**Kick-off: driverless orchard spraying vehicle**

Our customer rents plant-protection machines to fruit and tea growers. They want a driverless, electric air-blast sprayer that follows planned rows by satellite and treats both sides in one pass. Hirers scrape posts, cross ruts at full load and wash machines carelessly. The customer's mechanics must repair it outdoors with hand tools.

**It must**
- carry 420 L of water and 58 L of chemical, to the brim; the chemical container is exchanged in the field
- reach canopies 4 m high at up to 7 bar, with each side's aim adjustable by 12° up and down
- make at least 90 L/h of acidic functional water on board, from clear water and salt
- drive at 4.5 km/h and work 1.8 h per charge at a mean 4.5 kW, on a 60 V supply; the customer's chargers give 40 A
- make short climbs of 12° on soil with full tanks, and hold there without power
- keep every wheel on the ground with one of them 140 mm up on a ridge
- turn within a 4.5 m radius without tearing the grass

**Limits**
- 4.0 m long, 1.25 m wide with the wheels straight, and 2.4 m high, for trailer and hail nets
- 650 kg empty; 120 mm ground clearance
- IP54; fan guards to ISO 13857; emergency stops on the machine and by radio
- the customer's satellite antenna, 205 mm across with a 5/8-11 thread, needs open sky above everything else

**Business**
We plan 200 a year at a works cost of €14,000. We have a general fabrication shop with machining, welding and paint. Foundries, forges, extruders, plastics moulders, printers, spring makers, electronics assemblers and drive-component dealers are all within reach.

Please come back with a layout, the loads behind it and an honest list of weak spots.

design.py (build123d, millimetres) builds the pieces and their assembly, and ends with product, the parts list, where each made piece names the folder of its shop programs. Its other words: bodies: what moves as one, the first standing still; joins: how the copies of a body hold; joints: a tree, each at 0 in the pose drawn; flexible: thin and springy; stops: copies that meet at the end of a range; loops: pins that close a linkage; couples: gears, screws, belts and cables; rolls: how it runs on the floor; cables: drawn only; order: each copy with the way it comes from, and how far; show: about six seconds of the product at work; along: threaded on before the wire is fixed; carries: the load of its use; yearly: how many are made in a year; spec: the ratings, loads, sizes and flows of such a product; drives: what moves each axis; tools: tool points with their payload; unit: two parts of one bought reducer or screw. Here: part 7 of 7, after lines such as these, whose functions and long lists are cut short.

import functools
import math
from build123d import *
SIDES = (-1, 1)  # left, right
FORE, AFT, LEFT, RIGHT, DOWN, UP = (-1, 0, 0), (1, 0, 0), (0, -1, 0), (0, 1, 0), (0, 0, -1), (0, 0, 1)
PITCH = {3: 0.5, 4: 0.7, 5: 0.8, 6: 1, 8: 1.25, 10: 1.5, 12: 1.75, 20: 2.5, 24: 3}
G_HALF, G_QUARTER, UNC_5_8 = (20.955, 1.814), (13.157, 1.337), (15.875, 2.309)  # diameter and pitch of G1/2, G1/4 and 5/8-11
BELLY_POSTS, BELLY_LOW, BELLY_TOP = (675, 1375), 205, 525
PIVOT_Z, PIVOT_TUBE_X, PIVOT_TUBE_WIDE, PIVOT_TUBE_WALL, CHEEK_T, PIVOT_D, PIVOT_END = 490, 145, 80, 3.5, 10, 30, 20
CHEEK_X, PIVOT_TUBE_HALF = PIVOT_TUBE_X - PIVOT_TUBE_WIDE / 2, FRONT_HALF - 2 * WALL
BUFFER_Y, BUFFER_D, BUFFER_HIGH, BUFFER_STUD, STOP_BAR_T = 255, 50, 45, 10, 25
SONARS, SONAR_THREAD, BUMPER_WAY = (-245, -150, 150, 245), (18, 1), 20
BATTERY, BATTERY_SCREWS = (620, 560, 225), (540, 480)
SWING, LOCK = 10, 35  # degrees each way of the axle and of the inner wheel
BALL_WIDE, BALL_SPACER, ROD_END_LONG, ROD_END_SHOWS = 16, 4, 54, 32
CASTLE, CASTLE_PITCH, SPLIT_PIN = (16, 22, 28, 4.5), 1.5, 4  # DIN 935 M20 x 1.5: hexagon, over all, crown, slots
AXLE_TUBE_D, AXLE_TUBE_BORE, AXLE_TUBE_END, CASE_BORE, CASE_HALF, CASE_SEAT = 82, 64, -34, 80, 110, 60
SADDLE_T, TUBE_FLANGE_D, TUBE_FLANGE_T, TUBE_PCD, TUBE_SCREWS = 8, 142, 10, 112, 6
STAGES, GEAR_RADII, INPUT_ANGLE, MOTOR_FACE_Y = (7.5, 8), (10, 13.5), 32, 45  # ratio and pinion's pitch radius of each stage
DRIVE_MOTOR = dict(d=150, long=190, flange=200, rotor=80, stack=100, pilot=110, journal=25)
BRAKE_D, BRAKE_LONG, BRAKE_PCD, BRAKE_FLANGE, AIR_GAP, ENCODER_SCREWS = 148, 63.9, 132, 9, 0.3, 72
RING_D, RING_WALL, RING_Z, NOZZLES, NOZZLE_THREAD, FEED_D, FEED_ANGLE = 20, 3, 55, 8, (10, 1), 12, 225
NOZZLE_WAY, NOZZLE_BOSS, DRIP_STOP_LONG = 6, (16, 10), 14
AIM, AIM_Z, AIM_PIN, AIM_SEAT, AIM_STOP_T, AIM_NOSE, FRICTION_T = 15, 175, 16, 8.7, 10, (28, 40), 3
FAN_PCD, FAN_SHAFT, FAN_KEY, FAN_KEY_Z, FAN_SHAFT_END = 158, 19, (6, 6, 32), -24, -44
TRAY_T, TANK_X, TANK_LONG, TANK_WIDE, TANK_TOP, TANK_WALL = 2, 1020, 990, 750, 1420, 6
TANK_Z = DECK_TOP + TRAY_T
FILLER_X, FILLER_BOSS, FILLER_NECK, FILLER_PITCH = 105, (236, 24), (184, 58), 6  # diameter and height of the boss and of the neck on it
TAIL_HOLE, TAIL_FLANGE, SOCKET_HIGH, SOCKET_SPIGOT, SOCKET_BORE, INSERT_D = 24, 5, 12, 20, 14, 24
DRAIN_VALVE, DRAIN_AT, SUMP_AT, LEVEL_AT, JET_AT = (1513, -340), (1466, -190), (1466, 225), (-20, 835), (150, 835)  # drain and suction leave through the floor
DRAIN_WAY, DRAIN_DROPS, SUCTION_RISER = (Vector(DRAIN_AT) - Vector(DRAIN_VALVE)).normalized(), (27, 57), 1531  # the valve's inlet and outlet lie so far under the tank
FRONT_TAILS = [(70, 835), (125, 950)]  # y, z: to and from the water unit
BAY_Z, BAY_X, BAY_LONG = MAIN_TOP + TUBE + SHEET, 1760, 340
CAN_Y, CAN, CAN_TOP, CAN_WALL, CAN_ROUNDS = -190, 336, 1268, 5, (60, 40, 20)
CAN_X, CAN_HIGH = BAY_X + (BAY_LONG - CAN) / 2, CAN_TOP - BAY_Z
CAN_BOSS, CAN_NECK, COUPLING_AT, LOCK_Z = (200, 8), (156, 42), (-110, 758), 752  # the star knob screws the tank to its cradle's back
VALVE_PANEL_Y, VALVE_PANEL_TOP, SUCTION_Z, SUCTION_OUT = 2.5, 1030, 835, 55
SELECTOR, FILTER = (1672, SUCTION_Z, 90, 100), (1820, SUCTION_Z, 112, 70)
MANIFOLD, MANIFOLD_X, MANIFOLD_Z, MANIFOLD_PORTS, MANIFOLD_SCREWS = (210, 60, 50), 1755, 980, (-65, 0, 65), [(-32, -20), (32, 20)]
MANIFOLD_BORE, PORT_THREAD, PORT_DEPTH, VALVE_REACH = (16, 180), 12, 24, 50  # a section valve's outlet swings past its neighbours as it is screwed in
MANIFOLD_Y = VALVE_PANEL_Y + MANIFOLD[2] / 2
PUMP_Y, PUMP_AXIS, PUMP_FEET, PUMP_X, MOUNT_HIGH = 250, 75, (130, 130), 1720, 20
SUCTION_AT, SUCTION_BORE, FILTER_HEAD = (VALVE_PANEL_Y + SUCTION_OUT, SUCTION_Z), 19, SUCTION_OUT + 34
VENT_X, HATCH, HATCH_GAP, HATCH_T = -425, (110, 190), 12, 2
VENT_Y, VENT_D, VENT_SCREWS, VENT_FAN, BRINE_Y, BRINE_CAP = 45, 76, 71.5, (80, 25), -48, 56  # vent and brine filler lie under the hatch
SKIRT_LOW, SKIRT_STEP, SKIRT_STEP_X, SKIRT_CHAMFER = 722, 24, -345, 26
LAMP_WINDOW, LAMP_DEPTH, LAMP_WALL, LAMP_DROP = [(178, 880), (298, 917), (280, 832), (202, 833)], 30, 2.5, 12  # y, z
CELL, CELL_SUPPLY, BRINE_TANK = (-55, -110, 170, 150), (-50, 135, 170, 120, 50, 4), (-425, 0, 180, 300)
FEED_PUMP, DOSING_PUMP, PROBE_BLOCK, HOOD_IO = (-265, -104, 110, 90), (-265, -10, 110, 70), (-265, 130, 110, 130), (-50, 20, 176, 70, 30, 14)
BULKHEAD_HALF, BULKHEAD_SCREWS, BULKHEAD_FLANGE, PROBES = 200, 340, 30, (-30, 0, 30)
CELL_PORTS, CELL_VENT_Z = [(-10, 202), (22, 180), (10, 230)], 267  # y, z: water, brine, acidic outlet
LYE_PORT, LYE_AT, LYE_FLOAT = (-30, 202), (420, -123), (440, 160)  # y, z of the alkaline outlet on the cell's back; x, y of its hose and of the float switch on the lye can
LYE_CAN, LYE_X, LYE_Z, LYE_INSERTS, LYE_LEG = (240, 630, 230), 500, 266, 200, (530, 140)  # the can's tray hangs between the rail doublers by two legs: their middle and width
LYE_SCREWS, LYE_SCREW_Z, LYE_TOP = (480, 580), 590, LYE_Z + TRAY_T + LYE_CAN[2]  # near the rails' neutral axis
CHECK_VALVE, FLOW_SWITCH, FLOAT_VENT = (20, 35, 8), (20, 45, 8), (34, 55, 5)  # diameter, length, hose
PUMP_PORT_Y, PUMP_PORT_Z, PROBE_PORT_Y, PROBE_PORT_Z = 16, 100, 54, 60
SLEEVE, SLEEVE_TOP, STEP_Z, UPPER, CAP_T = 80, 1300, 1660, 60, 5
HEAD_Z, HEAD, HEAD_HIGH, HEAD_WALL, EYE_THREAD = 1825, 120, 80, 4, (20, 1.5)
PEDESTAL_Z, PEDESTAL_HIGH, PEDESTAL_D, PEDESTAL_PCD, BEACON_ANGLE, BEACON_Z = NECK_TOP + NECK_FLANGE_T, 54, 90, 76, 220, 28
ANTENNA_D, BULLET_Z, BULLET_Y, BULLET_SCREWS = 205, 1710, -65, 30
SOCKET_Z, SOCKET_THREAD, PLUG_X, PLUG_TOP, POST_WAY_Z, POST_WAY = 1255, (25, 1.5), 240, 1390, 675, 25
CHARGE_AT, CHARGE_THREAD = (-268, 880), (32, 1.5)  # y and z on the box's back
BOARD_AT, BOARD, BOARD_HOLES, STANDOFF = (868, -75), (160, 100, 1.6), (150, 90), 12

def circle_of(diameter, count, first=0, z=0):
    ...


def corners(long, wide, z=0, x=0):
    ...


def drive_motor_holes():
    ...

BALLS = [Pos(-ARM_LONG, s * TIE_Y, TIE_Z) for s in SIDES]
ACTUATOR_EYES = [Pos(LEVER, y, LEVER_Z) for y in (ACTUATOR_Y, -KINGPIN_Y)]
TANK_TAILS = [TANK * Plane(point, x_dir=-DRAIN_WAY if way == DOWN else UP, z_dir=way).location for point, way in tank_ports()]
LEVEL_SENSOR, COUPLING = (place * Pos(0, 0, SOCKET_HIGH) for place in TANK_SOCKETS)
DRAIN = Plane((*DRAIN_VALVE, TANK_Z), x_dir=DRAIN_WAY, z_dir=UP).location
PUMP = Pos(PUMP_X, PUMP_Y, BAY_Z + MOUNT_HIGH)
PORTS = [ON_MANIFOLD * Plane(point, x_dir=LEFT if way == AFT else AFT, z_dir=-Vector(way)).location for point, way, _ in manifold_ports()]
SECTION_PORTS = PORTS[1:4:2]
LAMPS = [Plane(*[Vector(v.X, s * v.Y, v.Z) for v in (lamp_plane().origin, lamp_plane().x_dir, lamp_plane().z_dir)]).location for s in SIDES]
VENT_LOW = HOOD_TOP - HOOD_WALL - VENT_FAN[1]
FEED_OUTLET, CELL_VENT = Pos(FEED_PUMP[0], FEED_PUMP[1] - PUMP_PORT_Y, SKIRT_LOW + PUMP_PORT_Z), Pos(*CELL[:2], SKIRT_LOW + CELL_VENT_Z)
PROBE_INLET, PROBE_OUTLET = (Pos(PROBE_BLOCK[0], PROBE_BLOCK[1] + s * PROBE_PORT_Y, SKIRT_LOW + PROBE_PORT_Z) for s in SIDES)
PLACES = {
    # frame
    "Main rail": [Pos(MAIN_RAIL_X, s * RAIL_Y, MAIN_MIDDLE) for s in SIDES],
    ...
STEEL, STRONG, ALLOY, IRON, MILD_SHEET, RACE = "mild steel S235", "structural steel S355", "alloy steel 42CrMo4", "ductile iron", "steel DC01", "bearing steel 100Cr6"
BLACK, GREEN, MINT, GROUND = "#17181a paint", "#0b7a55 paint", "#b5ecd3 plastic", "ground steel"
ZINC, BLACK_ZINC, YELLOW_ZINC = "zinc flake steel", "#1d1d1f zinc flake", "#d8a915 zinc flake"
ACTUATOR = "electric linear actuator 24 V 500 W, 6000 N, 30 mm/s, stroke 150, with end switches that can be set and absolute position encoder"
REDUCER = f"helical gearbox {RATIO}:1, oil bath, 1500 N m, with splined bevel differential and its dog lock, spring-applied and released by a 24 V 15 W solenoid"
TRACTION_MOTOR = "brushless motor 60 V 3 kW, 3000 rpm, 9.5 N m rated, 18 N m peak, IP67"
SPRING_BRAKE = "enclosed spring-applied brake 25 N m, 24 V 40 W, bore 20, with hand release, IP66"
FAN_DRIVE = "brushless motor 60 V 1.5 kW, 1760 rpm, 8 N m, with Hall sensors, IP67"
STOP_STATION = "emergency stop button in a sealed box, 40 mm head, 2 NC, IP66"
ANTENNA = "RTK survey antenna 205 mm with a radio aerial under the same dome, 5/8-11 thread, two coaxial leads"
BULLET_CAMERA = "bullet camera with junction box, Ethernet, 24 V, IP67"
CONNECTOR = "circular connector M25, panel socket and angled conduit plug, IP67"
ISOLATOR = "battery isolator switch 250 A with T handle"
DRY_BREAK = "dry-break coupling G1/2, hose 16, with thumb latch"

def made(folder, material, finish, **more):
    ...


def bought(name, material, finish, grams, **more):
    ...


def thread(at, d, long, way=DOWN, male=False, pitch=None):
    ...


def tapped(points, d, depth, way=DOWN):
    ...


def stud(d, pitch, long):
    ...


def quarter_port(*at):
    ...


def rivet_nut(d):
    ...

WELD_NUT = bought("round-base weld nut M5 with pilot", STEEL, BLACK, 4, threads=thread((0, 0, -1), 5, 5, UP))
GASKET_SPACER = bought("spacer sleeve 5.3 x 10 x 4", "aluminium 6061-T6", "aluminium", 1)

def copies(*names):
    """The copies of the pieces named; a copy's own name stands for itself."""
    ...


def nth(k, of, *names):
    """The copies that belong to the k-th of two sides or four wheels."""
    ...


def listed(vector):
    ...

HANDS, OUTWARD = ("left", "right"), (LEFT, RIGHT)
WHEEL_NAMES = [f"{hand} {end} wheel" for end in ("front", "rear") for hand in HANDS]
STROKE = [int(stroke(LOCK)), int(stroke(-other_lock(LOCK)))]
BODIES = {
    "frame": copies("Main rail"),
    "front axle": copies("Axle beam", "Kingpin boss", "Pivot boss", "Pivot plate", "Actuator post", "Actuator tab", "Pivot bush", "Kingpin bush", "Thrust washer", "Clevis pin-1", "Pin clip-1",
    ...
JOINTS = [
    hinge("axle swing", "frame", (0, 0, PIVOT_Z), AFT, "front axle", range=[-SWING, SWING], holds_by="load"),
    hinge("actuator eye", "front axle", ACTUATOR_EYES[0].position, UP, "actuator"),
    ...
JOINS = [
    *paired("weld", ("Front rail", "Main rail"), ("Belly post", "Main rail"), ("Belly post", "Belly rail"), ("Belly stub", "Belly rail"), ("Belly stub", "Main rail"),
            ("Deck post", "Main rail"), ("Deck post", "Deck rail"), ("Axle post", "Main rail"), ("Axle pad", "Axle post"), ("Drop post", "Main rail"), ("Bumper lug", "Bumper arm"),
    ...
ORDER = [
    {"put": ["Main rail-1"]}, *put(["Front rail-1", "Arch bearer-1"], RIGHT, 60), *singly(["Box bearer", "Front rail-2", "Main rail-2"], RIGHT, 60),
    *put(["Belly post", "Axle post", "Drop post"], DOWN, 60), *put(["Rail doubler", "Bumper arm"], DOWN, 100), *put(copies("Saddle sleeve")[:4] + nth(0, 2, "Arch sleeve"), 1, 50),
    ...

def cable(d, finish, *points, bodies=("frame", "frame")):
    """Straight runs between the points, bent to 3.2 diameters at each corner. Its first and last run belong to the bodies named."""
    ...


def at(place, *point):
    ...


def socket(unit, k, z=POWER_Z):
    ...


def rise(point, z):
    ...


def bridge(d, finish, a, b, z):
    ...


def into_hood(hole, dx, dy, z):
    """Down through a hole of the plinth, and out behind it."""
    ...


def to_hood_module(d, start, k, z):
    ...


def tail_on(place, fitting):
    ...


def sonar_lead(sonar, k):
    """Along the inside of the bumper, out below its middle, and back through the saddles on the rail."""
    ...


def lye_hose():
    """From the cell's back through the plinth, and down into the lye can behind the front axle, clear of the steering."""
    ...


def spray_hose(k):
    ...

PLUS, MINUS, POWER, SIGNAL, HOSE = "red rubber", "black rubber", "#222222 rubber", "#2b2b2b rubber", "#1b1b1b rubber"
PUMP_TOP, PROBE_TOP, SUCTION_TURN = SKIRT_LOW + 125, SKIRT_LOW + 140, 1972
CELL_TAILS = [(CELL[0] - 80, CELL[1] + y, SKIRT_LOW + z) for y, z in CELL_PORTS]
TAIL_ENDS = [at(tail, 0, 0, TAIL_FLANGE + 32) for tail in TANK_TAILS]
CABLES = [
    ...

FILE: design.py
    *[to_hood_module(4, [at(lamp, 0, s * LAMP_DROP, LAMP_WALL - LAMP_DEPTH), at(lamp, 0, s * LAMP_DROP, -80), (-330, s * 190, 935), (-215, s * 50, 935)], k, 935)
      for s, lamp, k in zip(SIDES, LAMPS, (4, 5))],
    *[to_hood_module(4, rise((pump[0] + 12, pump[1], SKIRT_LOW + PUMP_PORT_Z), 870), k, 870) for pump, k in ((FEED_PUMP, 0), (DOSING_PUMP, 2))],
    *[to_hood_module(4, rise((PROBE_BLOCK[0], PROBE_BLOCK[1] + y, PROBE_TOP), 885), k, 885) for y, k in zip(PROBES, (1, 3, 9))],
    *[sonar_lead(sonar, k) for sonar, k in zip(PLACES["Sonar"], (8, 10, 11, 13))],
    cable(4, SIGNAL, at(PROBE_INLET, FLOW_SWITCH[0] / 2, 0, 25), at(PROBE_INLET, 205, 0, 25), *rise(socket(CELL_SUPPLY, 3, SKIRT_LOW), SKIRT_LOW + PROBE_PORT_Z + 25)[::-1]),
    cable(4, SIGNAL, *rise((FEED_PUMP[0] + 24, FEED_PUMP[1], SKIRT_LOW + PUMP_PORT_Z), 855), (-150, 15, 855), *rise(into_hood(1, -12, 17, 855)[0], 662),
          *rise((*LYE_FLOAT, 662), LYE_TOP + 20)),  # the lye can's float switch
    # hoses: water or chemical > selector > filter > pump > manifold > section valves > nozzle rings; regulator > jet in the water tank; the drain
    cable(25, HOSE, *rise(TAIL_ENDS[4], 664), *rise((SUCTION_RISER, SUCTION_AT[0], 664), SUCTION_Z), (SELECTOR[0] - 60, *SUCTION_AT)),
    cable(20, HOSE, at(COUPLING, 47, 0, 36), at(COUPLING, 70, 0, 36), (COUPLING.position.X - 40, SUCTION_AT[0], 710), *rise((SELECTOR[0], SUCTION_AT[0], SUCTION_Z - 60), 710)[::-1]),
    cable(25, HOSE, (SELECTOR[0] + 60, *SUCTION_AT), (FILTER[0] - 62, *SUCTION_AT)),
    cable(25, HOSE, (FILTER[0] + 62, *SUCTION_AT), (SUCTION_TURN, *SUCTION_AT), at(PUMP, SUCTION_TURN - PUMP_X, -30, PUMP_AXIS), at(PUMP, 170, -30, PUMP_AXIS)),
    cable(16, HOSE, *rise(at(PUMP, 100, 0, PUMP_AXIS + 108), MANIFOLD_Z), (MANIFOLD_X, 190, MANIFOLD_Z), at(PORTS[2], 0, 0, 40)),
    spray_hose(0), spray_hose(1),
    cable(16, HOSE, at(PORTS[0], 0, 50, 19), *rise(at(PORTS[0], 0, JET_AT[0] - MANIFOLD_Y, 19), JET_AT[1]), TAIL_ENDS[0]),
    cable(20, HOSE, at(TANK_TAILS[3], 44, 0, DRAIN_DROPS[0]), at(DRAIN, 44, 0, -DRAIN_DROPS[0])),
    cable(20, HOSE, at(DRAIN, 44, 0, -DRAIN_DROPS[1]), *rise(at(DRAIN, 110, 0, -DRAIN_DROPS[1]), BELLY_TOP)),
    # functional water: tank > feed pump > check valve > cell, with brine from the dosing pump > flow switch > probes > check valve > tank; gas > float vent > vent fan; lye > its can
    cable(12, HOSE, TAIL_ENDS[1], *rise((450, FRONT_TAILS[0][0], FRONT_TAILS[0][1]), POST_WAY_Z), *into_hood(1, 10, -10, 910)[::-1], (-150, 40, 910),
          *rise((FEED_PUMP[0], FEED_PUMP[1] + PUMP_PORT_Y, PUMP_TOP), 910)[::-1]),
    cable(12, HOSE, *rise(tail_on(FEED_OUTLET, CHECK_VALVE), CELL_TAILS[0][2]), CELL_TAILS[0]),
    bridge(7, HOSE, (BRINE_TANK[0] + 30, -70, SKIRT_LOW + 275), (DOSING_PUMP[0], DOSING_PUMP[1] + PUMP_PORT_Y, PUMP_TOP), 1025),
    cable(7, HOSE, *rise((DOSING_PUMP[0], DOSING_PUMP[1] - PUMP_PORT_Y, PUMP_TOP), CELL_TAILS[1][2]), (-190, *CELL_TAILS[1][1:]), CELL_TAILS[1]),
    cable(12, HOSE, CELL_TAILS[2], (-180, *CELL_TAILS[2][1:]), *rise(tail_on(PROBE_INLET, FLOW_SWITCH), CELL_TAILS[2][2])[::-1]),
    cable(12, HOSE, *rise(tail_on(PROBE_OUTLET, CHECK_VALVE), 885), (-190, 225, 885), *into_hood(1, 0, 12, 885), (450, FRONT_TAILS[1][0], POST_WAY_Z),
          (450, *FRONT_TAILS[1]), TAIL_ENDS[2]),
    cable(7, HOSE, *rise(tail_on(CELL_VENT, FLOAT_VENT), 1095), (-150, -25, 1095), (-260, -25, 1095), *rise((VENT_X, VENT_Y - 28, VENT_LOW), 1095)[::-1]),
    lye_hose(),
]


product = {
    "name": "Orchard spraying robot vehicle",
    "yearly": 200,
    "pieces": {
        "Main rail": made("main_rail", STRONG, BLACK),
        "Front rail": made("front_rail", STRONG, BLACK),
        "Bumper arm": made("bumper_arm", STEEL, BLACK),
        "Rail doubler": made("rail_doubler", STEEL, BLACK),
        "Belly rail": made("belly_rail", STEEL, BLACK),
        "Axle brace": made("axle_brace", STEEL, BLACK),
        "Deck rail": made("deck_rail", STEEL, BLACK),
        "Belly post": made("belly_post", STEEL, BLACK),
        "Belly stub": made("belly_stub", STEEL, BLACK),
        "Deck post": made("deck_post", STEEL, BLACK),
        "Axle post": made("axle_post", STEEL, BLACK),
        "Drop post": made("drop_post", STEEL, BLACK),
        "Cross tube": made("cross_tube", STEEL, BLACK),
        "Front cross tube": made("front_cross_tube", STEEL, BLACK),
        "Belly cross tube": made("belly_cross_tube", STEEL, BLACK),
        "Box bearer": made("box_bearer", STEEL, BLACK),
        "Arch bearer": made("arch_bearer", STEEL, BLACK),
        "Pivot tube": made("pivot_tube", STEEL, BLACK),
        "Pump bearer": made("pump_bearer", STEEL, BLACK),
        "Bumper lug": made("bumper_lug", STEEL, BLACK),
        "Front cheek": made("front_cheek", STRONG, BLACK),
        "Rear cheek": made("rear_cheek", STRONG, BLACK),
        "Stop bar": made("stop_bar", STEEL, BLACK),
        "Tray bar": made("tray_bar", STEEL, BLACK),
        "Axle pad": made("axle_pad", STEEL, BLACK),
        "Fish plate": made("fish_plate", STEEL, BLACK),
        "Eye plate": made("eye_plate", STEEL, BLACK),
        "Front gusset": made("front_gusset", STEEL, BLACK),
        "Rear gusset": made("rear_gusset", STEEL, BLACK),
        "Panel strip": made("panel_strip", STEEL, BLACK),
        "End wall": made("end_wall", STEEL, BLACK),
        "Guard hoop": made("guard_hoop", STEEL, BLACK),
        "Hoop sleeve": made("hoop_sleeve", STEEL, BLACK),
        "Hoop stud": bought("weld stud M10 x 20", STEEL, BLACK, 13, threads=thread((0, 0, 3), 10, 17, UP, male=True)),
        "Hoop handle": bought("ball handle 50 mm, M10", "bakelite", "black plastic", 95, threads=thread((0, 0, 0), 10, 20, UP)),
        "Carrier rail": made("carrier_rail", STEEL, BLACK),
        "Tow tube": made("tow_tube", STEEL, BLACK),
        "Tail plate": made("tail_plate", STEEL, BLACK),
        "Carrier sleeve": bought("weld-in spacer sleeve 13.5 x 20 x 40", STEEL, BLACK, 54),
        "Arch sleeve": bought("weld-in spacer sleeve 11 x 20 x 40", STEEL, BLACK, 69),
        "Bumper sleeve": bought("weld-in spacer sleeve 11 x 20 x 70", STEEL, BLACK, 120),
        "Saddle sleeve": bought("weld-in spacer sleeve 6.6 x 11 x 40", STEEL, BLACK, 19),
        "Carrier bolt": {"bought": "ISO4017 M12x65", "finish": ZINC},
        "Carrier nut": {"bought": "ISO7040 M12", "finish": ZINC},
        "Tow tube plug": bought("ribbed tube plug 120 x 60", "LDPE", "black plastic", 35),
        "Carrier plug": bought("ribbed tube plug 80 x 40", "LDPE", "black plastic", 18),
        "Bumper": made("bumper", STEEL, BLACK),
        "Bumper plug": bought("ribbed tube plug 70 x 70", "LDPE", "black plastic", 25),
        "Bumper bolt": {"bought": "ISO4017 M10x80, thread lock", "finish": ZINC},
        "Bumper grommet": bought("cable grommet 17.5 for a 20 hole", "rubber EPDM", "black rubber", 3),
        "Sonar": bought("ultrasonic distance sensor M18, 24 V, IP67", "PBT-GF30", "black plastic", 35, threads=stud(*SONAR_THREAD, 40)),
        "Lashing eye": bought("lashing eye M10", "stainless steel 304", "stainless steel", 70, threads=stud(10, PITCH[10], 14)),
        "Cable saddle": bought("cable saddle 26 with M6 insert", "PA6", "black plastic", 28, threads=thread((0, 0, 0), 6, 12, UP)),
        "Saddle screw": {"bought": "ISO4762 M6x50, thread lock", "finish": ZINC},
        "Reflector": bought("self-adhesive amber side reflector 58 x 80", "acrylic", "#ff9410 plastic", 25),
        "Fixing nut": rivet_nut(6),
        "Fixing screw": {"bought": "ISO7380 M6x12, nylon patch", "finish": ZINC},
        "Post foot": bought("ribbed tube foot 40 x 40, 16 high", "LDPE", "black plastic", 30),
        "Battery tray": made("battery_tray", "galvanised steel DX51D", "zinc steel"),
        "Tray bolt": {"bought": "ISO4762 M8x14, thread lock", "finish": ZINC},
        "Battery": bought("LiFePO4 battery pack 60 V 150 Ah with 200 A BMS, fused charging port, protection and thermistors", STEEL, "#3a4a66 paint", 90000, threads=tapped(corners(*BATTERY_SCREWS), 8, 16, UP)),
        "Battery screw": {"bought": "ISO4762 M8x14, thread lock", "finish": ZINC},
        "Belly panel": made("belly_panel", MILD_SHEET, "#232426 paint"),
        "Panel nut": rivet_nut(6),
        "Panel screw": {"bought": "ISO7380 M6x16, thread lock", "finish": ZINC},
        "Tyre": bought("lugged agricultural tyre 22 x 7.00-12, 6 ply, with inner tube, for rims 5.5 to 6 inch, 560 x 170, 500 kg at 10 km/h", "rubber NR", "#1c1c1c rubber", 7690),
        "Outer rim": made("outer_rim", STRONG, "#c9cbcd paint"),
        "Tyre valve": bought("straight valve TR13 with steel cap, on the inner tube", "rubber NR", "#9a9c9f rubber", 10),
        "Inner rim": made("rim_half", STRONG, BLACK),
        "Wheel disc": made("wheel_disc", STEEL, BLACK),
        "Rim screw": {"bought": "ISO7380 M8x14, thread lock", "finish": ZINC},
        "Wheel bolt": {"bought": "ISO4017 M12x30", "finish": ZINC},
        "Grease cap": bought("push-in hub cap for an 80 bore, nbr on a steel core", "rubber NBR", "black rubber", 70),
        "Front hub": made("front_hub", IRON, BLACK),
        "Inner cup": bought("taper roller bearing 30206, 30 x 62 x 17.25", RACE, GROUND, 76),
        "Inner cone": bought("taper roller bearing 30206, 30 x 62 x 17.25", RACE, GROUND, 154),
        "Outer cup": bought("taper roller bearing 30205, 25 x 52 x 16.25", RACE, GROUND, 50),
        "Outer cone": bought("taper roller bearing 30205, 25 x 52 x 16.25", RACE, GROUND, 100),
        "Front seal": bought("rotary shaft seal 40 x 62 x 7, type AS, nbr", "rubber NBR", "black rubber", 27),
        "Spindle washer": {"bought": "ISO7089 M20", "finish": ZINC},
        "Spindle nut": bought("castle nut DIN 935 M20 x 1.5", "steel C45", ZINC, 70, threads=thread((0, 0, 0), 20, CASTLE[0], UP, pitch=CASTLE_PITCH)),
        "Split pin": bought("opened split pin ISO1234 4 x 40, in a 28 mm crown", STEEL, "zinc steel", 4, set=True),
        "Axle beam": made("axle_beam", STRONG, BLACK),
        "Kingpin boss": made("kingpin_boss", STRONG, BLACK),
        "Pivot boss": made("pivot_boss", STRONG, BLACK),
        "Pivot plate": made("pivot_plate", STRONG, BLACK),
        "Actuator post": made("actuator_post", STRONG, BLACK),
        "Actuator tab": made("actuator_tab", STRONG, BLACK),
        "Pivot bush": bought("oil-impregnated bronze collar bush 30 x 38 x 30", "sintered bronze", "bronze", 99),
        "Pivot pin": made("pivot_pin", ALLOY, GROUND, threads=thread((0, 0, CHEEK_X + 31), PIVOT_END, 31, male=True)),
        "Pivot washer": {"bought": "ISO7089 M20", "finish": ZINC},
        "Pivot nut": {"bought": "ISO7040 M20", "finish": ZINC},
        "Axle buffer": bought("polyurethane buffer 50 x 45, 90 Shore A, 15 kN, M10 stud", "TPU", "black rubber", 160, threads=stud(BUFFER_STUD, PITCH[BUFFER_STUD], STOP_BAR_T)),
        "Kingpin bush": bought("sintered bronze bush 25 x 32 x 25", "sintered bronze", "bronze", 52),
        "Knuckle": made("knuckle", STRONG, BLACK),
        "Steering arm": made("steering_arm", STRONG, BLACK),
        "Actuator lever": made("actuator_lever", STRONG, BLACK),
        "Kingpin": made("kingpin", ALLOY, GROUND),
        "Cross pin": bought("slotted spring pin ISO 8752 8 x 50, heavy duty", "spring steel", "blackened steel", 11),
        "Thrust ring": bought("stainless axial ball bearing 25 x 42 x 11", "stainless steel 420", GROUND, 38),
        "Thrust washer": bought("stainless axial ball bearing 25 x 42 x 11", "stainless steel 420", GROUND, 22),
        "Kingpin seal": bought("V-ring seal VA-40, nbr", "rubber NBR", "black rubber", 5),
        "Grease nipple": bought("short cone-headed grease nipple M6", STEEL, "zinc steel", 3, threads=stud(6, PITCH[6], 5.5)),
        "Kingpin washer": {"bought": "ISO7089 M20", "finish": ZINC},
        "Kingpin nut": {"bought": "ISO4035 M20x1.5, thread lock", "finish": ZINC},
        "Stub axle": made("stub_axle", ALLOY, GROUND),
        "Stub washer": {"bought": "ISO7089 M20", "finish": ZINC},
        "Stub nut": {"bought": "ISO7040 M20", "finish": ZINC},
        "Tie rod": made("tie_rod", STEEL, BLACK),
        "Rod end": bought("sealed steering rod end M12, bore 12, 19 kN", "steel C45", "zinc steel", 59, threads=thread((0, ROD_END_LONG, 0), 12, 33, LEFT, male=True)),
        "Rod end ball": bought("sealed steering rod end M12, bore 12, 19 kN", RACE, "chrome", 26),
        "Jam nut": {"bought": "ISO4035 M12", "finish": ZINC},
        "Ball spacer": bought("spacer sleeve 12.2 x 17 x 4", STEEL, "zinc steel", 3),
        "Ball bolt": {"bought": "ISO4017 M12x50", "finish": ZINC},
        "Ball nut": {"bought": "ISO7040 M12", "finish": ZINC},
        "Steering actuator": bought(ACTUATOR, "aluminium 6063-T6", BLACK, 4600),
        "Actuator rod": bought(ACTUATOR, "stainless steel 304", "chrome", 700),
        "Swing sensor": bought("inclination sensor, 24 V, 0.5 to 4.5 V output, IP69K", "PBT-GF30", "black plastic", 70),
        "Swing screw": {"bought": "ISO4762 M4x10, thread lock", "finish": ZINC},
        "Clevis pin": bought("clevis pin 10 x 33 with groove", "steel C45", "zinc steel", 24),
        "Pin clip": {"bought": "DIN6799 8", "flexible": True},
        "Gearbox": bought(REDUCER, "aluminium A380", BLACK, 7700, threads=tapped(drive_motor_holes(), 8, 16) + [hole for s in SIDES for hole in tapped(circle_of(TUBE_PCD, TUBE_SCREWS, z=s * CASE_HALF), 10, 20, (0, 0, -s))]),
        "Side gear": bought(REDUCER, "case-hardening steel 16MnCr5", GROUND, 900),
        "Crown wheel": bought(REDUCER, "case-hardening steel 16MnCr5", GROUND, 4300),
        "Lay shaft": bought(REDUCER, "case-hardening steel 16MnCr5", GROUND, 1650),
        "Input pinion": bought(REDUCER, "case-hardening steel 16MnCr5", GROUND, 290),
        "Axle tube": made("axle_tube", STRONG, BLACK),
        "Tube flange": made("tube_flange", STRONG, BLACK),
        "Tube screw": {"bought": "ISO4762 M10x25, thread lock", "finish": ZINC},
        "Saddle cheek": made("saddle_cheek", STRONG, BLACK),
        "Saddle plate": made("saddle_plate", STRONG, BLACK),
        "Saddle bolt": {"bought": "ISO4017 M10x20, thread lock", "finish": ZINC},
        "Half shaft": made("half_shaft", ALLOY, GROUND),
        "Hub key": bought("parallel key DIN 6885 A 10 x 8 x 50, heat treated", ALLOY, GROUND, 30),
        "Bearing outer ring": bought("ball bearing 6207-2RS, 35 x 72 x 17", RACE, GROUND, 130),
        "Bearing inner ring": bought("ball bearing 6207-2RS, 35 x 72 x 17", RACE, GROUND, 160),
        "Circlip": bought("bore circlip DIN 472 72 x 2.5", "spring steel", "blackened steel", 20, flexible=True),
        "Rear seal": bought("rotary shaft seal 50 x 72 x 8, type AS, nbr", "rubber NBR", "black rubber", 36),
        "Rear hub": made("rear_hub", IRON, BLACK),
        "Hub washer": {"bought": "ISO7089 M24", "finish": ZINC},

        "Hub nut": {"bought": "ISO7040 M24", "finish": ZINC},
        "Drive motor": bought(TRACTION_MOTOR, "aluminium A380", BLACK, 3400, threads=tapped(circle_of(BRAKE_PCD, 3, 90, DRIVE_MOTOR["long"]), 6, 14)),
        "Drive stator": bought(TRACTION_MOTOR, "electrical steel M400-50A", "copper", 5600),
        "Drive motor bearing": bought(TRACTION_MOTOR, RACE, GROUND, 130),
        "Drive rotor": bought(TRACTION_MOTOR, "steel C45", GROUND, 4300),
        "Drive key": bought("parallel key DIN 6885 A 6 x 6 x 28", "steel C45", GROUND, 8),
        "Drive motor screw": {"bought": "ISO4762 M8x25, thread lock", "finish": ZINC},
        "Brake key": bought("parallel key DIN 6885 A 6 x 6 x 20", "steel C45", GROUND, 5),
        "Brake": bought(SPRING_BRAKE, STEEL, "zinc steel", 4800, threads=tapped(circle_of(ENCODER_SCREWS, 2, z=BRAKE_LONG), 4, 10)),
        "Brake disc": bought(SPRING_BRAKE, "aluminium 6061-T6", "blackened steel", 415),
        "Brake screw": {"bought": "ISO4762 M6x75, thread lock", "finish": ZINC},
        "Motor encoder": bought("end-of-shaft magnetic encoder, 1024 lines, 5 V, IP67", "PBT-GF30", "black plastic", 90),
        "Encoder screw": {"bought": "ISO4762 M4x10, nylon patch", "finish": ZINC},
        "Arch foot": made("arch_foot", STEEL, GREEN),
        "Fan arch": made("fan_arch", STEEL, GREEN),
        "Fan yoke": made("fan_yoke", STEEL, GREEN),
        "Arch shroud": made("arch_shroud", "aluminium 5052-H32", "#a9c4ba paint"),
        "Shroud nut": rivet_nut(5),
        "Shroud screw": {"bought": "ISO4762 M5x16, thread lock", "finish": YELLOW_ZINC},
        "Arch bolt": {"bought": "ISO4017 M10x65", "finish": YELLOW_ZINC},
        "Arch nut": {"bought": "ISO7040 M10", "finish": ZINC},
        "Stop box": bought(STOP_STATION, "PC", "yellow plastic", 130),
        "Stop button": bought(STOP_STATION, "PC", "red plastic", 30),
        "Stop nut": rivet_nut(4),
        "Stop screw": {"bought": "ISO4762 M4x16, nylon patch", "finish": ZINC},
        "Fan duct": made("fan_duct", MILD_SHEET, GREEN, inside=BLACK),
        "Duct band": made("duct_band", STEEL, GREEN),
        "Trunnion": made("trunnion", STEEL, GREEN),
        "Aim stop": made("aim_stop", STRONG, GREEN),
        "Nozzle ring": made("nozzle_ring", "stainless steel 316", GREEN),
        "Ring inlet": bought("line strainer with weld end 12 and screw-off flush cap, hose 12", "stainless steel 316", BLACK, 260),
        "Nozzle boss": bought("saddle weld socket M10 x 1 for tube 20", "stainless steel 316", GREEN, 11, threads=thread((0, 0, NOZZLE_BOSS[1]), NOZZLE_THREAD[0], 7, pitch=NOZZLE_THREAD[1])),
        "Drip stop": bought("anti-drip check valve 0.7 bar, M10 x 1, with FKM face seal", "stainless steel 316", "#d9a61c paint", 16,
                            threads=stud(*NOZZLE_THREAD, 6) + thread((0, 0, DRIP_STOP_LONG), NOZZLE_THREAD[0], 7, pitch=NOZZLE_THREAD[1])),
        "Duct stud": bought("weld stud M10 x 20 on a 30 mm foot", STEEL, BLACK, 27, threads=thread((0, 0, 3), 10, 17, UP, male=True)),
        "Duct handle": bought("ball handle 50 mm, M10", "bakelite", "black plastic", 95, threads=thread((0, 0, 0), 10, 20, UP)),
        "Nozzle": bought("hollow-cone spray nozzle 1.2 mm, ceramic disc, stainless body, M10 x 1, with FKM face seal", "stainless steel 316", "#d9a61c paint", 22, threads=stud(*NOZZLE_THREAD, 6)),
        "Guard star": made("guard_star", MILD_SHEET, "#a4a6a8 paint"),
        "Outlet spiral": made("outlet_spiral", STEEL, BLACK),
        "Guard screw": {"bought": "TAPPING 4.8x13", "finish": YELLOW_ZINC},
        "Motor spider": made("motor_spider", STEEL, BLACK),
        "Inlet spiral": made("inlet_spiral", STEEL, BLACK),
        "Spider bolt": {"bought": "ISO4017 M8x35", "finish": YELLOW_ZINC},
        "Spider nut": {"bought": "ISO7040 M8", "finish": YELLOW_ZINC},
        "Fan motor": bought(FAN_DRIVE, "aluminium A380", BLACK, 1800),
        "Fan stator": bought(FAN_DRIVE, "electrical steel M400-50A", "copper", 2600),
        "Fan motor bearing": bought(FAN_DRIVE, RACE, GROUND, 130),
        "Fan rotor": bought(FAN_DRIVE, "steel C45", GROUND, 2000, threads=thread((0, 0, FAN_SHAFT_END), 6, 18, UP)),
        "Fan motor screw": {"bought": "ISO4762 M8x30", "finish": ZINC},
        "Fan motor nut": {"bought": "ISO7040 M8", "finish": ZINC},
        "Fan key": bought("parallel key DIN 6885 A 6 x 6 x 32", "steel C45", GROUND, 9),
        "Fan hub": made("fan_hub", "aluminium 6061-T6", BLACK),
        "End washer": bought("shaft end washer 6.6 x 26 x 3", STEEL, "zinc steel", 12),
        "End screw": {"bought": "ISO4762 M6x20, thread lock", "finish": ZINC},
        "Blade star": made("blade_star", STRONG, BLACK),
        "Fan blade": made("fan_blade", "PA6-GF30", "black plastic"),
        "Blade rivet": {"bought": "RIVET 5x9", "finish": ZINC},
        "Star screw": {"bought": "ISO4762 M6x16, thread lock", "finish": ZINC},
        "Friction washer": bought("friction washer 16.4 x 36 x 3", "phenolic laminate", "brown plastic", 4),
        "Shoulder screw": bought("shoulder screw 16 x 20, M12, ISO 7379, thread lock", ALLOY, "zinc steel", 80, threads=thread((0, 0, -20), 12, 18, male=True)),
        "Aim sleeve": made("aim_sleeve", "stainless steel 303", "stainless steel"),
        "Clamping lever": bought("adjustable clamping lever M12 x 40, lever 92 mm", "zinc", BLACK, 250, threads=stud(12, PITCH[12], 40)),
        "Tank tray": made("tank_tray", MILD_SHEET, BLACK),
        "Tray bearer": made("tray_bearer", STEEL, BLACK),
        "Deck nut": rivet_nut(6),
        "Deck screw": {"bought": "ISO7380 M6x16, thread lock", "finish": BLACK_ZINC},
        "Water tank": made("water_tank", "HDPE", MINT),
        "Tank handle": made("tank_handle", "HDPE", MINT),
        "Suction tail": bought("spin-weld tank fitting, hose 19", "HDPE", "white plastic", 15),
        "Drain tail": bought("spin-weld tank fitting with swivel elbow, hose 16", "HDPE", "white plastic", 28),
        "Jet tail": bought("spin-weld tank fitting with agitator jet 6 mm, hose 12", "HDPE", "white plastic", 18),
        "Small tail": bought("spin-weld tank fitting, hose 8", "HDPE", "white plastic", 11),
        "Tank socket": bought("spin-weld tank socket G1/2", "HDPE", "white plastic", 17, threads=thread((0, 0, SOCKET_HIGH), G_HALF[0], SOCKET_HIGH, pitch=G_HALF[1])),
        "Tank insert": bought("blind spin-weld tank insert with a stainless M8 core", "HDPE", "white plastic", 22, threads=thread((0, 0, 0), 8, 20, UP)),
        "Tank screw": {"bought": "ISO4762 M8x20, thread lock", "finish": ZINC},
        "Level sensor": bought("hydrostatic level sensor 0 to 1 m, G1/2, 24 V, 4-20 mA", "PP", "black plastic", 60, threads=stud(*G_HALF, 10)),
        "Tank neck": bought("spin-weld filler neck 184 x 6", "HDPE", "black plastic", 480, threads=thread((0, 0, FILLER_NECK[1]), FILLER_NECK[0], 22, pitch=FILLER_PITCH)),
        "Filler basket": bought("filler strainer basket 166 x 170", "PP", "white plastic", 110),
        "Tank lid": bought("vented tank lid 184 x 6 with gasket", "PP", "black plastic", 380, threads=stud(FILLER_NECK[0], FILLER_PITCH, 18)),
        "Drain valve": bought("panel-mounted drain valve with extended stem, M24 x 1.5, hose 16", "PP", "black plastic", 130, threads=thread((0, 0, 0), 24, 22, UP, male=True, pitch=1.5)),
        "Drain knob": bought("fluted push-on knob 54, bore 10", "PP", "black plastic", 45),
        "Drain nut": bought("sleeve nut M24 x 1.5 x 75", "PA6", "black plastic", 55, threads=thread((0, 0, 0), 24, 24, UP, pitch=1.5)),
        "Cradle": made("cradle", STEEL, BLACK),
        "Chemical tank": made("chemical_tank", "HDPE", "#eeeeee plastic"),
        "Pick-up pipe": bought("push-in elbow with dip pipe, stem 14, cut to length", "PP", "grey plastic", 9),
        "Can neck": bought("spin-weld filler neck 156 x 6", "HDPE", "black plastic", 320, threads=thread((0, 0, CAN_NECK[1]), CAN_NECK[0], 22, pitch=FILLER_PITCH)),
        "Can lid": bought("vented tank lid 156 x 6 with gasket and M10 stud", "PP", "black plastic", 280, threads=stud(CAN_NECK[0], FILLER_PITCH, 18) + thread((0, 0, 20), 10, 17, UP, male=True)),
        "Can handle": bought("ball handle 50 mm, M10", "bakelite", "black plastic", 95, threads=thread((0, 0, 0), 10, 20, UP)),
        "Coupling plug": bought(DRY_BREAK, "PP", "grey plastic", 20, threads=stud(*G_HALF, 10)),
        "Coupling socket": bought(DRY_BREAK, "PP", "grey plastic", 40),
        "Star knob": bought("star knob 32, M8 x 20 stainless stud with nylon patch, DIN 6336", "PA6", "black plastic", 22, threads=stud(8, PITCH[8], 20)),
        "Pump deck": made("pump_deck", STEEL, BLACK),
        "Mount nut": rivet_nut(6),
        "Pump mount": bought("rubber mount 25 x 20, M6 stud and M6 hole", "rubber NR", "black rubber", 25, threads=stud(6, PITCH[6], 15) + thread((0, 0, MOUNT_HIGH), 6, 8)),
        "Spray pump": bought("diaphragm pump 25 L/min, 10 bar, with brushless motor 60 V 500 W", "aluminium A380", "dark grey paint", 6200),
        "Pump screw": {"bought": "ISO4762 M6x10, thread lock", "finish": ZINC},
        "Selector valve": bought("motorised three-way ball valve 24 V 6 W, spring return", "PP", "black plastic", 520),
        "Suction filter": bought("suction filter 50 mesh with screw bowl, hose 19", "PP", "black plastic", 330),
        "Valve nut": rivet_nut(5),
        "Valve screw": {"bought": "ISO4762 M5x16, thread lock", "finish": ZINC},
        "Manifold": made("manifold", "PVC", "grey plastic"),
        "Manifold screw": {"bought": "ISO4762 M5x65, nylon patch", "finish": ZINC},
        "Regulator": bought("pressure relief regulator 2 to 7 bar, G1/2", "PP", "black plastic", 190, threads=stud(*G_HALF, 10)),
        "Section valve": bought("solenoid valve 24 V 12 W, closed at rest, G1/2, FKM seals", "PP", "black plastic", 340, threads=stud(*G_HALF, 10)),
        "Inlet tail": bought("hose barb fitting G1/2, hose 12", "PP", "black plastic", 12, threads=stud(*G_HALF, 10)),
        "Pressure sensor": bought("pressure sensor 0 to 10 bar, G1/4, 24 V, 4-20 mA", "stainless steel 316", "stainless steel", 70, threads=stud(*G_QUARTER, 10)),
        "Gauge": bought("glycerine-filled stainless gauge 63, 0 to 10 bar, G1/4", "stainless steel 316", "stainless steel", 130, threads=stud(*G_QUARTER, 10)),
        "Damper": bought("diaphragm pulsation damper 0.1 L, G1/2", "PP", "black plastic", 160, threads=stud(*G_HALF, 10)),
        "Plinth": made("plinth", MILD_SHEET, BLACK),
        "Plinth nut": WELD_NUT,
        "Nose nut": WELD_NUT,
        "Plinth grommet": bought("rubber grommet for a 60 mm hole, 2 mm panel", "rubber EPDM", "black rubber", 10),
        "Rail nut": rivet_nut(6),
        "Plinth screw": {"bought": "ISO7380 M6x16, thread lock", "finish": ZINC},
        "Skirt": made("skirt", "ASA", "#1fb814 plastic"),
        "Skirt screw": {"bought": "ISO7380 M5x10, nylon patch", "finish": ZINC},
        "Skirt spacer": bought("spacer sleeve 5.3 x 12 x 24", "PA6", "black plastic", 3),
        "Spacer screw": {"bought": "ISO7380 M5x35, nylon patch", "finish": ZINC},
        "Bulkhead": made("bulkhead", MILD_SHEET, BLACK),
        "Bulkhead screw": {"bought": "ISO4762 M5x10, thread lock", "finish": ZINC},
        "Cell": bought("membrane electrolysis cell 120 L/h, 12 V 25 A, coated titanium plates, with gas outlet G1/4 and an alkaline outlet throttled to 15 L/h", "PVC", "grey plastic", 4200, threads=quarter_port(0, 0, CELL_VENT_Z)),
        "Cell supply": bought("constant-current converter 60 V to 12 V, 300 W, with enable input", "aluminium 6063-T6", "aluminium", 1300),
        "Brine tank": bought("dosing tank 8 L with foot, filler pipe and vented cap", "HDPE", "white plastic", 1000),
        "Feed pump": bought("diaphragm feed pump 24 V 30 W, 2 L/min", "PP", "black plastic", 700, threads=quarter_port(0, -PUMP_PORT_Y, PUMP_PORT_Z)),
        "Dosing pump": bought("peristaltic dosing pump 24 V 8 W", "PP", "blue plastic", 350),
        "Probe block": bought("flow cell for three probes, M20 x 1.5, ports G1/4", "PVC", "grey plastic", 400,
                              threads=[t for y in PROBES for t in thread((0, y, PROBE_PORT_Z), 20, 16, pitch=1.5)] + [t for s in SIDES for t in quarter_port(0, s * PROBE_PORT_Y, PROBE_PORT_Z)]),
        "Probe": bought("water probe (pH, redox or conductivity), M20 x 1.5, 24 V", "PPS-GF40", "blue plastic", 60, threads=stud(20, 1.5, 14)),
        "Check valve": bought("spring check valve 0.3 bar, G1/4, hose 8, FKM seal", "PP", "grey plastic", 14, threads=stud(*G_QUARTER, 10)),
        "Flow switch": bought("reed flow switch, closes above 1 L/min, 24 V, G1/4, hose 8", "PP", "blue plastic", 25, threads=stud(*G_QUARTER, 10)),
        "Float vent": bought("float degassing valve, G1/4, gas hose 5, FKM seat", "PVC", "grey plastic", 50, threads=stud(*G_QUARTER, 10)),
        "Lye tray": made("lye_tray", STEEL, BLACK),
        "Lye can": bought("lye can 30 L, 240 x 630 x 230, with vented cap, hose tail 8, float switch 24 V 2 A, capped drain cock and two blind M8 inserts", "HDPE", "white plastic", 2900,
                          threads=tapped([(0, s * LYE_INSERTS, 0) for s in SIDES], 8, 20, UP)),
        "Lye can screw": {"bought": "ISO4762 M8x20, thread lock", "finish": ZINC},
        "Lye tray nut": rivet_nut(6),
        "Lye tray screw": {"bought": "ISO7380 M6x16, thread lock", "finish": ZINC},
        "Hood input module": bought("CAN input and output controller 24 V 5 A with terminals, 13 channels, IP67", "PBT-GF30", "dark grey plastic", 320),
        "Stop receiver": bought("radio emergency stop receiver 24 V 2 W, two safety contacts, built-in aerial, IP66", "PC", "yellow plastic", 240),
        "Water unit screw": {"bought": "ISO4762 M5x12, nylon patch", "finish": ZINC},
        "Hood": made("hood", "ASA", "#f4f4f4 plastic"),
        "Hood door": made("hood_door", "ASA", "#f4f4f4 plastic"),
        "Hood door nut": rivet_nut(4),
        "Hood door screw": bought("low knurled thumb screw M4 x 16, head 12, nylon patch", "stainless steel 303", "stainless steel", 4, threads=stud(4, PITCH[4], 16)),
        "Crown nut": WELD_NUT,
        "Crown screw": {"bought": "ISO4762 M5x10, nylon patch", "finish": BLACK_ZINC},
        "Hatch": made("hatch", "aluminium 5052-H32", "#8e9092 paint"),
        "Hatch standoff": bought("female hexagon standoff M4 x 12", "stainless steel 303", "stainless steel", 3, threads=thread((0, 0, 0), 4, HATCH_GAP, UP)),
        "Vent fan": bought("brushless axial fan 80 x 80 x 25, 24 V 2 W, with tacho output, IP68", "PBT-GF30", "black plastic", 85),
        "Vent screw": {"bought": "ISO4762 M4x35, nylon patch", "finish": ZINC},
        "Hatch screw": bought("low knurled thumb screw M4 x 6, head 12, nylon patch", "stainless steel 303", "stainless steel", 3, threads=stud(4, PITCH[4], 6)),
        "Left lamp housing": made("left_lamp_housing", "PA12", "#ececec paint"),
        "Right lamp housing": made("right_lamp_housing", "PA12", "#ececec paint"),
        "Lamp": bought("LED light bar 24 V 3 W, self-adhesive, IP67", "PC", "#9a9c9f plastic", 30),
        "Nose": made("nose", "ASA", "#17181a plastic"),
        "Nose screw": {"bought": "ISO4762 M5x12, nylon patch", "finish": BLACK_ZINC},
        "Radar": bought("77 GHz obstacle radar, 24 V, CAN, M12 stud", "PBT-GF30", "#2a2b2e plastic", 70, threads=stud(12, PITCH[12], 14)),
        "Nose camera": bought("wide-angle camera, 24 V, IP69, M12 stud", "stainless steel 304", "chrome", 90, threads=stud(12, PITCH[12], 14)),
        "Sensor washer": {"bought": "ISO7089 M12", "finish": ZINC},
        "Sensor nut": {"bought": "ISO4035 M12", "finish": ZINC},
        "Mast post": made("mast_post", STEEL, BLACK),
        "Post grommet": bought("cable grommet 22.5 for a 25 hole", "rubber EPDM", "black rubber", 4),
        "Post plate": made("post_plate", STEEL, BLACK),
        "Mast gasket": made("mast_gasket", "foam", "black rubber"),
        "Mast spacer": bought("spacer sleeve 10.5 x 18 x 7", STEEL, "zinc steel", 9),
        "Mast foot": made("mast_foot", STEEL, BLACK),
        "Mast tube": made("mast_tube", STEEL, BLACK),
        "Mast sleeve": made("mast_sleeve", STEEL, BLACK),
        "Sleeve collar": made("sleeve_collar", STEEL, BLACK),
        "Mast gusset": made("mast_gusset", STEEL, BLACK),
        "Step plate": made("step_plate", STEEL, BLACK),
        "Upper tube": made("upper_tube", STEEL, BLACK),
        "Head plate": made("head_plate", STEEL, BLACK),
        "Head tube": made("head_tube", STEEL, BLACK),
        "Neck tube": made("neck_tube", STEEL, BLACK),
        "Neck flange": made("neck_flange", STEEL, BLACK),
        "Mast bolt": {"bought": "ISO4762 M10x30, nylon patch", "finish": BLACK_ZINC},
        "Pedestal": made("pedestal", "aluminium 6061-T6", BLACK, threads=thread((0, 0, PEDESTAL_HIGH + 20), UNC_5_8[0], 16, male=True, pitch=UNC_5_8[1])),
        "Pedestal screw": {"bought": "ISO4762 M5x16, thread lock", "finish": BLACK_ZINC},
        "Beacon": bought("amber LED signal lamp 24 V 1 W, M12", "PC", "#f5b800 plastic", 15, threads=stud(12, PITCH[12], 12)),
        "Antenna base": bought(ANTENNA, "aluminium A380", BLACK, 380, threads=thread((0, 0, 0), UNC_5_8[0], 22, UP, pitch=UNC_5_8[1])),
        "Radome": bought(ANTENNA, "ASA", "#e4e5e7 plastic", 320),
        "Row camera": bought("wide-angle Ethernet camera, 24 V, IP67, M20 x 1.5", "aluminium 6061-T6", "#2c2d30 paint", 180, threads=stud(*EYE_THREAD, 12)),
        "Canopy camera": bought("depth camera, Ethernet, 24 V, IP67, M20 x 1.5", "aluminium 6061-T6", BLACK, 300, threads=stud(*EYE_THREAD, 12)),
        "Bullet box": bought(BULLET_CAMERA, "aluminium A380", BLACK, 260, threads=tapped([(-BULLET_Y - UPPER / 2, s * BULLET_SCREWS / 2, 0) for s in SIDES], 5, 14, FORE)),
        "Bullet barrel": bought(BULLET_CAMERA, "aluminium 6063-T6", "#e8e8e8 paint", 260),
        "Bullet hood": bought(BULLET_CAMERA, "ABS", "black plastic", 90),
        "Bullet screw": {"bought": "ISO4762 M5x12, thread lock", "finish": BLACK_ZINC},
        "Mast socket": bought(CONNECTOR, "PA6", "black plastic", 30, threads=stud(*SOCKET_THREAD, 4) + thread((0, 0, 8), 28, 12, UP, male=True, pitch=1.5)),
        "Mast plug": bought(CONNECTOR, "PA6", "black plastic", 180, threads=thread((0, 0, 8), 28, 12, UP, pitch=1.5)),
        "Box stand": made("box_stand", STEEL, BLACK),
        "Side box": made("side_box", MILD_SHEET, BLACK),
        "Box back": made("box_back", MILD_SHEET, BLACK),
        "Back tab": made("back_tab", STEEL, BLACK),
        "Back screw": {"bought": "ISO7380 M5x8, nylon patch", "finish": BLACK_ZINC},
        "Box nut": rivet_nut(6),
        "Box screw": {"bought": "ISO7380 M6x16, thread lock", "finish": ZINC},
        "Charging socket": bought("panel charging socket 80 V 40 A with screw cap, M32, IP67", "PA6", "black plastic", 90, threads=stud(*CHARGE_THREAD, 14)),
        "Charging nut": bought("lock nut M32 x 1.5", "PA6", "black plastic", 6, threads=thread((0, 0, 0), CHARGE_THREAD[0], 6, UP, pitch=CHARGE_THREAD[1])),
        "Isolator": bought(ISOLATOR, "PA6-GF30", "black plastic", 330),
        "Isolator handle": bought(ISOLATOR, "PA6-GF30", "black plastic", 70),
        "Isolator nut": WELD_NUT,
        "Isolator screw": {"bought": "ISO4762 M5x12, thread lock", "finish": BLACK_ZINC},
        "Key switch": bought("panel key switch 22 mm, 2 positions, 24 V", "zinc", "chrome", 70, threads=stud(22, 1, 14)),
        "Key switch nut": bought("panel nut M22 x 1", "brass C360", "nickel", 18, threads=thread((0, 0, 0), 22, 6, UP, pitch=1)),
        "Power plate": made("power_plate", "aluminium 5052-H32", "aluminium"),
        "Plate nut": rivet_nut(6),
        "Plate screw": {"bought": "ISO4762 M6x20, thread lock", "finish": ZINC},
        "Plate grommet": bought("rubber grommet for a 60 mm hole, 5 mm panel", "rubber EPDM", "black rubber", 12),
        "Traction controller": bought("brushless motor controller 60 V, 60 A rated, 120 A peak, CAN, with a 24 V solenoid output", "aluminium A380", "aluminium", 2400),
        "Motor controller": bought("brushless motor controller 60 V, 30 A rated, 50 A peak, CAN", "aluminium A380", "aluminium", 750),
        "Steering driver": bought("DC servo driver 24 V 25 A, CAN, with a sensor input", "aluminium A380", "aluminium", 380),
        "Converter": bought("DC-DC converter 60 V to 24 V, 840 W, with three fused outputs", "aluminium A380", "aluminium", 1300),
        "Distributor": bought("two-pole distribution block 200 A with six fused ways", "PA6-GF30 V0", "black plastic", 650),
        "Safety relay": bought("two-channel safety relay 24 V, 6 A contacts", "PA6 V0", "yellow plastic", 260),
        "Computer": bought("navigation computer 24 V 40 W with RTK receiver, inertial unit and radio", "aluminium 6063-T6", BLACK, 1400),
        "Contactor": bought("sealed DC contactor 200 A, coil 24 V 4 W, with precharge", "PA6-GF30 V0", "black plastic", 450),
        "Main fuse": bought("bolt-down fuse 175 A, 80 V, in its holder", "PC V0", "red plastic", 160),
        "Converter fuse": bought("fuse 20 A, 80 V, in its holder", "PC V0", "red plastic", 70),
        "Tilt switch": bought("side-tilt switch 24 V, adjustable angle, two safety contacts", "PBT-GF30", "yellow plastic", 150),
        "Unit screw": {"bought": "ISO4762 M5x10, nylon patch", "finish": ZINC},
        "Standoff": bought("male-female hexagon standoff M3 x 12 + 6", "brass C360", "nickel", 3, threads=stud(3, PITCH[3], 6) + thread((0, 0, STANDOFF), 3, 7)),
        "Controller board": made("controller_board", "FR4", "green plastic"),
        "Board screw": {"bought": "ISO4762 M3x6, nylon patch", "finish": ZINC},
        "Power cover": made("power_cover", "aluminium 5052-H32", BLACK),
        "Cover side": made("cover_side", "aluminium 5052-H32", BLACK),
        "Cover flange": made("cover_flange", "aluminium 5052-H32", BLACK),
        "Cover gasket": made("cover_gasket", "foam", "black rubber"),
        "Cover spacer": GASKET_SPACER,
        "Cover grommet": bought("rubber grommet for a 60 mm hole, 1.5 mm panel", "rubber EPDM", "black rubber", 10),
        "Cover screw": {"bought": "ISO7380 M5x16, thread lock", "finish": ZINC},
        "Lid nut": rivet_nut(5),
        "Lid spacer": GASKET_SPACER,
        "Lid gasket": made("lid_gasket", "foam", "black rubber"),
        "Power lid": made("power_lid", "aluminium 5052-H32", BLACK),
        "Lid screw": {"bought": "ISO7380 M5x20, nylon patch", "finish": ZINC},
        "Door nut": rivet_nut(5),
        "Door spacer": GASKET_SPACER,
        "Door gasket": made("door_gasket", "foam", "black rubber"),
        "Power door": made("power_door", "aluminium 5052-H32", BLACK),
        "Door screw": {"bought": "ISO7380 M5x20, nylon patch", "finish": BLACK_ZINC},
    },
    "bodies": BODIES,
    "joins": JOINS,
    "joints": JOINTS,
    "loops": [{"between": ["actuator rod", "left knuckle"], "at": listed(ACTUATOR_EYES[1].position), "axis": list(UP)},
              {"between": ["tie rod", "right knuckle"], "type": "ball", "at": listed(BALLS[1].position), "axis": list(UP)}],
    "couples": [*[{"follows": wheel, "drive": "differential", "ratio": 1, "between": [gear, "Crown wheel-1"], "unit": True} for wheel, gear in zip(WHEEL_NAMES[2:], copies("Side gear"))],
                {"follows": "lay shaft", "drive": "differential", "ratio": -STAGES[1], "between": ["Lay shaft-1", "Crown wheel-1"], "unit": True},
                {"follows": "drive rotor", "drive": "lay shaft", "ratio": -STAGES[0], "between": ["Input pinion-1", "Lay shaft-1"], "unit": True}],
    "stops": [*[{"joint": "axle swing", "at": s * SWING, "between": ["Axle beam-1", buffer]} for s, buffer in zip(SIDES, copies("Axle buffer"))],
              *[{"joint": f"{hand} aim", "at": s * AIM, "between": [f"Aim stop-{k + 1}", f"Fan yoke-{2 - k}"]} for k, hand in enumerate(HANDS) for s in SIDES]],
    "drives": [{"joint": "steering", "by": ["Steering actuator-1", "Actuator rod-1"], "rated": 6000, "peak": 7500, "speed": 30},
               {"joint": "differential", "by": ["Drive stator-1", "Drive rotor-1"], "rated": 520, "peak": 990, "speed": 300, "brake": True},
               *[{"joint": f"{hand} fan", "by": nth(k, 2, "Fan stator", "Fan rotor"), "rated": 8, "peak": 14, "speed": 10560} for k, hand in enumerate(HANDS)]],
    "rolls": {"along": list(FORE), "wheels": [list(pair) for pair in zip(WHEEL_NAMES, copies("Tyre"))], "driven_by": WHEEL_NAMES[2]},
    # Both tanks full to the brim
    "tools": [{"on": "Water tank-1", "at": [TANK_X, 0, TANK_Z + TANK_WALL], "payload_kg": 420}, {"on": "Chemical tank-1", "at": [CAN_X, CAN_Y, BAY_Z + CAN_WALL], "payload_kg": 58}],
    "carries": [{"on": ["Tank tray-1"], "newtons": 4120}, {"on": ["Cradle-1"], "newtons": 570}, {"on": ["Lye tray-1"], "newtons": 310}],
    "cables": CABLES,
    "order": ORDER,
    "show": [{"move": {"left aim": -AIM, "right aim": AIM}, "seconds": 0.8}, {"light": True, "seconds": 0.2},
             {"move": {"differential": -180, "left fan": 1440, "right fan": 1440}, "seconds": 1.8, "steady": True},
             {"move": {"differential": -270, "steering": STROKE[0], "left fan": 2160, "right fan": 2160}, "seconds": 1.1, "steady": True},
             {"move": {"differential": -360, "steering": STROKE[1], "left fan": 2880, "right fan": 2880}, "seconds": 1.3, "steady": True},
             {"move": {"differential": -420, "steering": 0, "left aim": 0, "right aim": 0, "left fan": 3600, "right fan": 3600}, "seconds": 1}],
    "spec": {"size": [None, None, 2125], "grams": 515000, "volts": 60, "watts": 4500, "run_hours": 1.8, "ip": 54, "use": "vehicle, outdoor, wet",
             "flows": [{"of": "water", "bar": 7, "in": listed(at(PORTS[2], 0, 0, 36)), "out": listed(outlet), "bore": 6}
                       for outlet in (at(PORTS[0], 0, 46, 19), *[at(port, 0, 4 - VALVE_REACH, 26) for port in SECTION_PORTS])]},
}
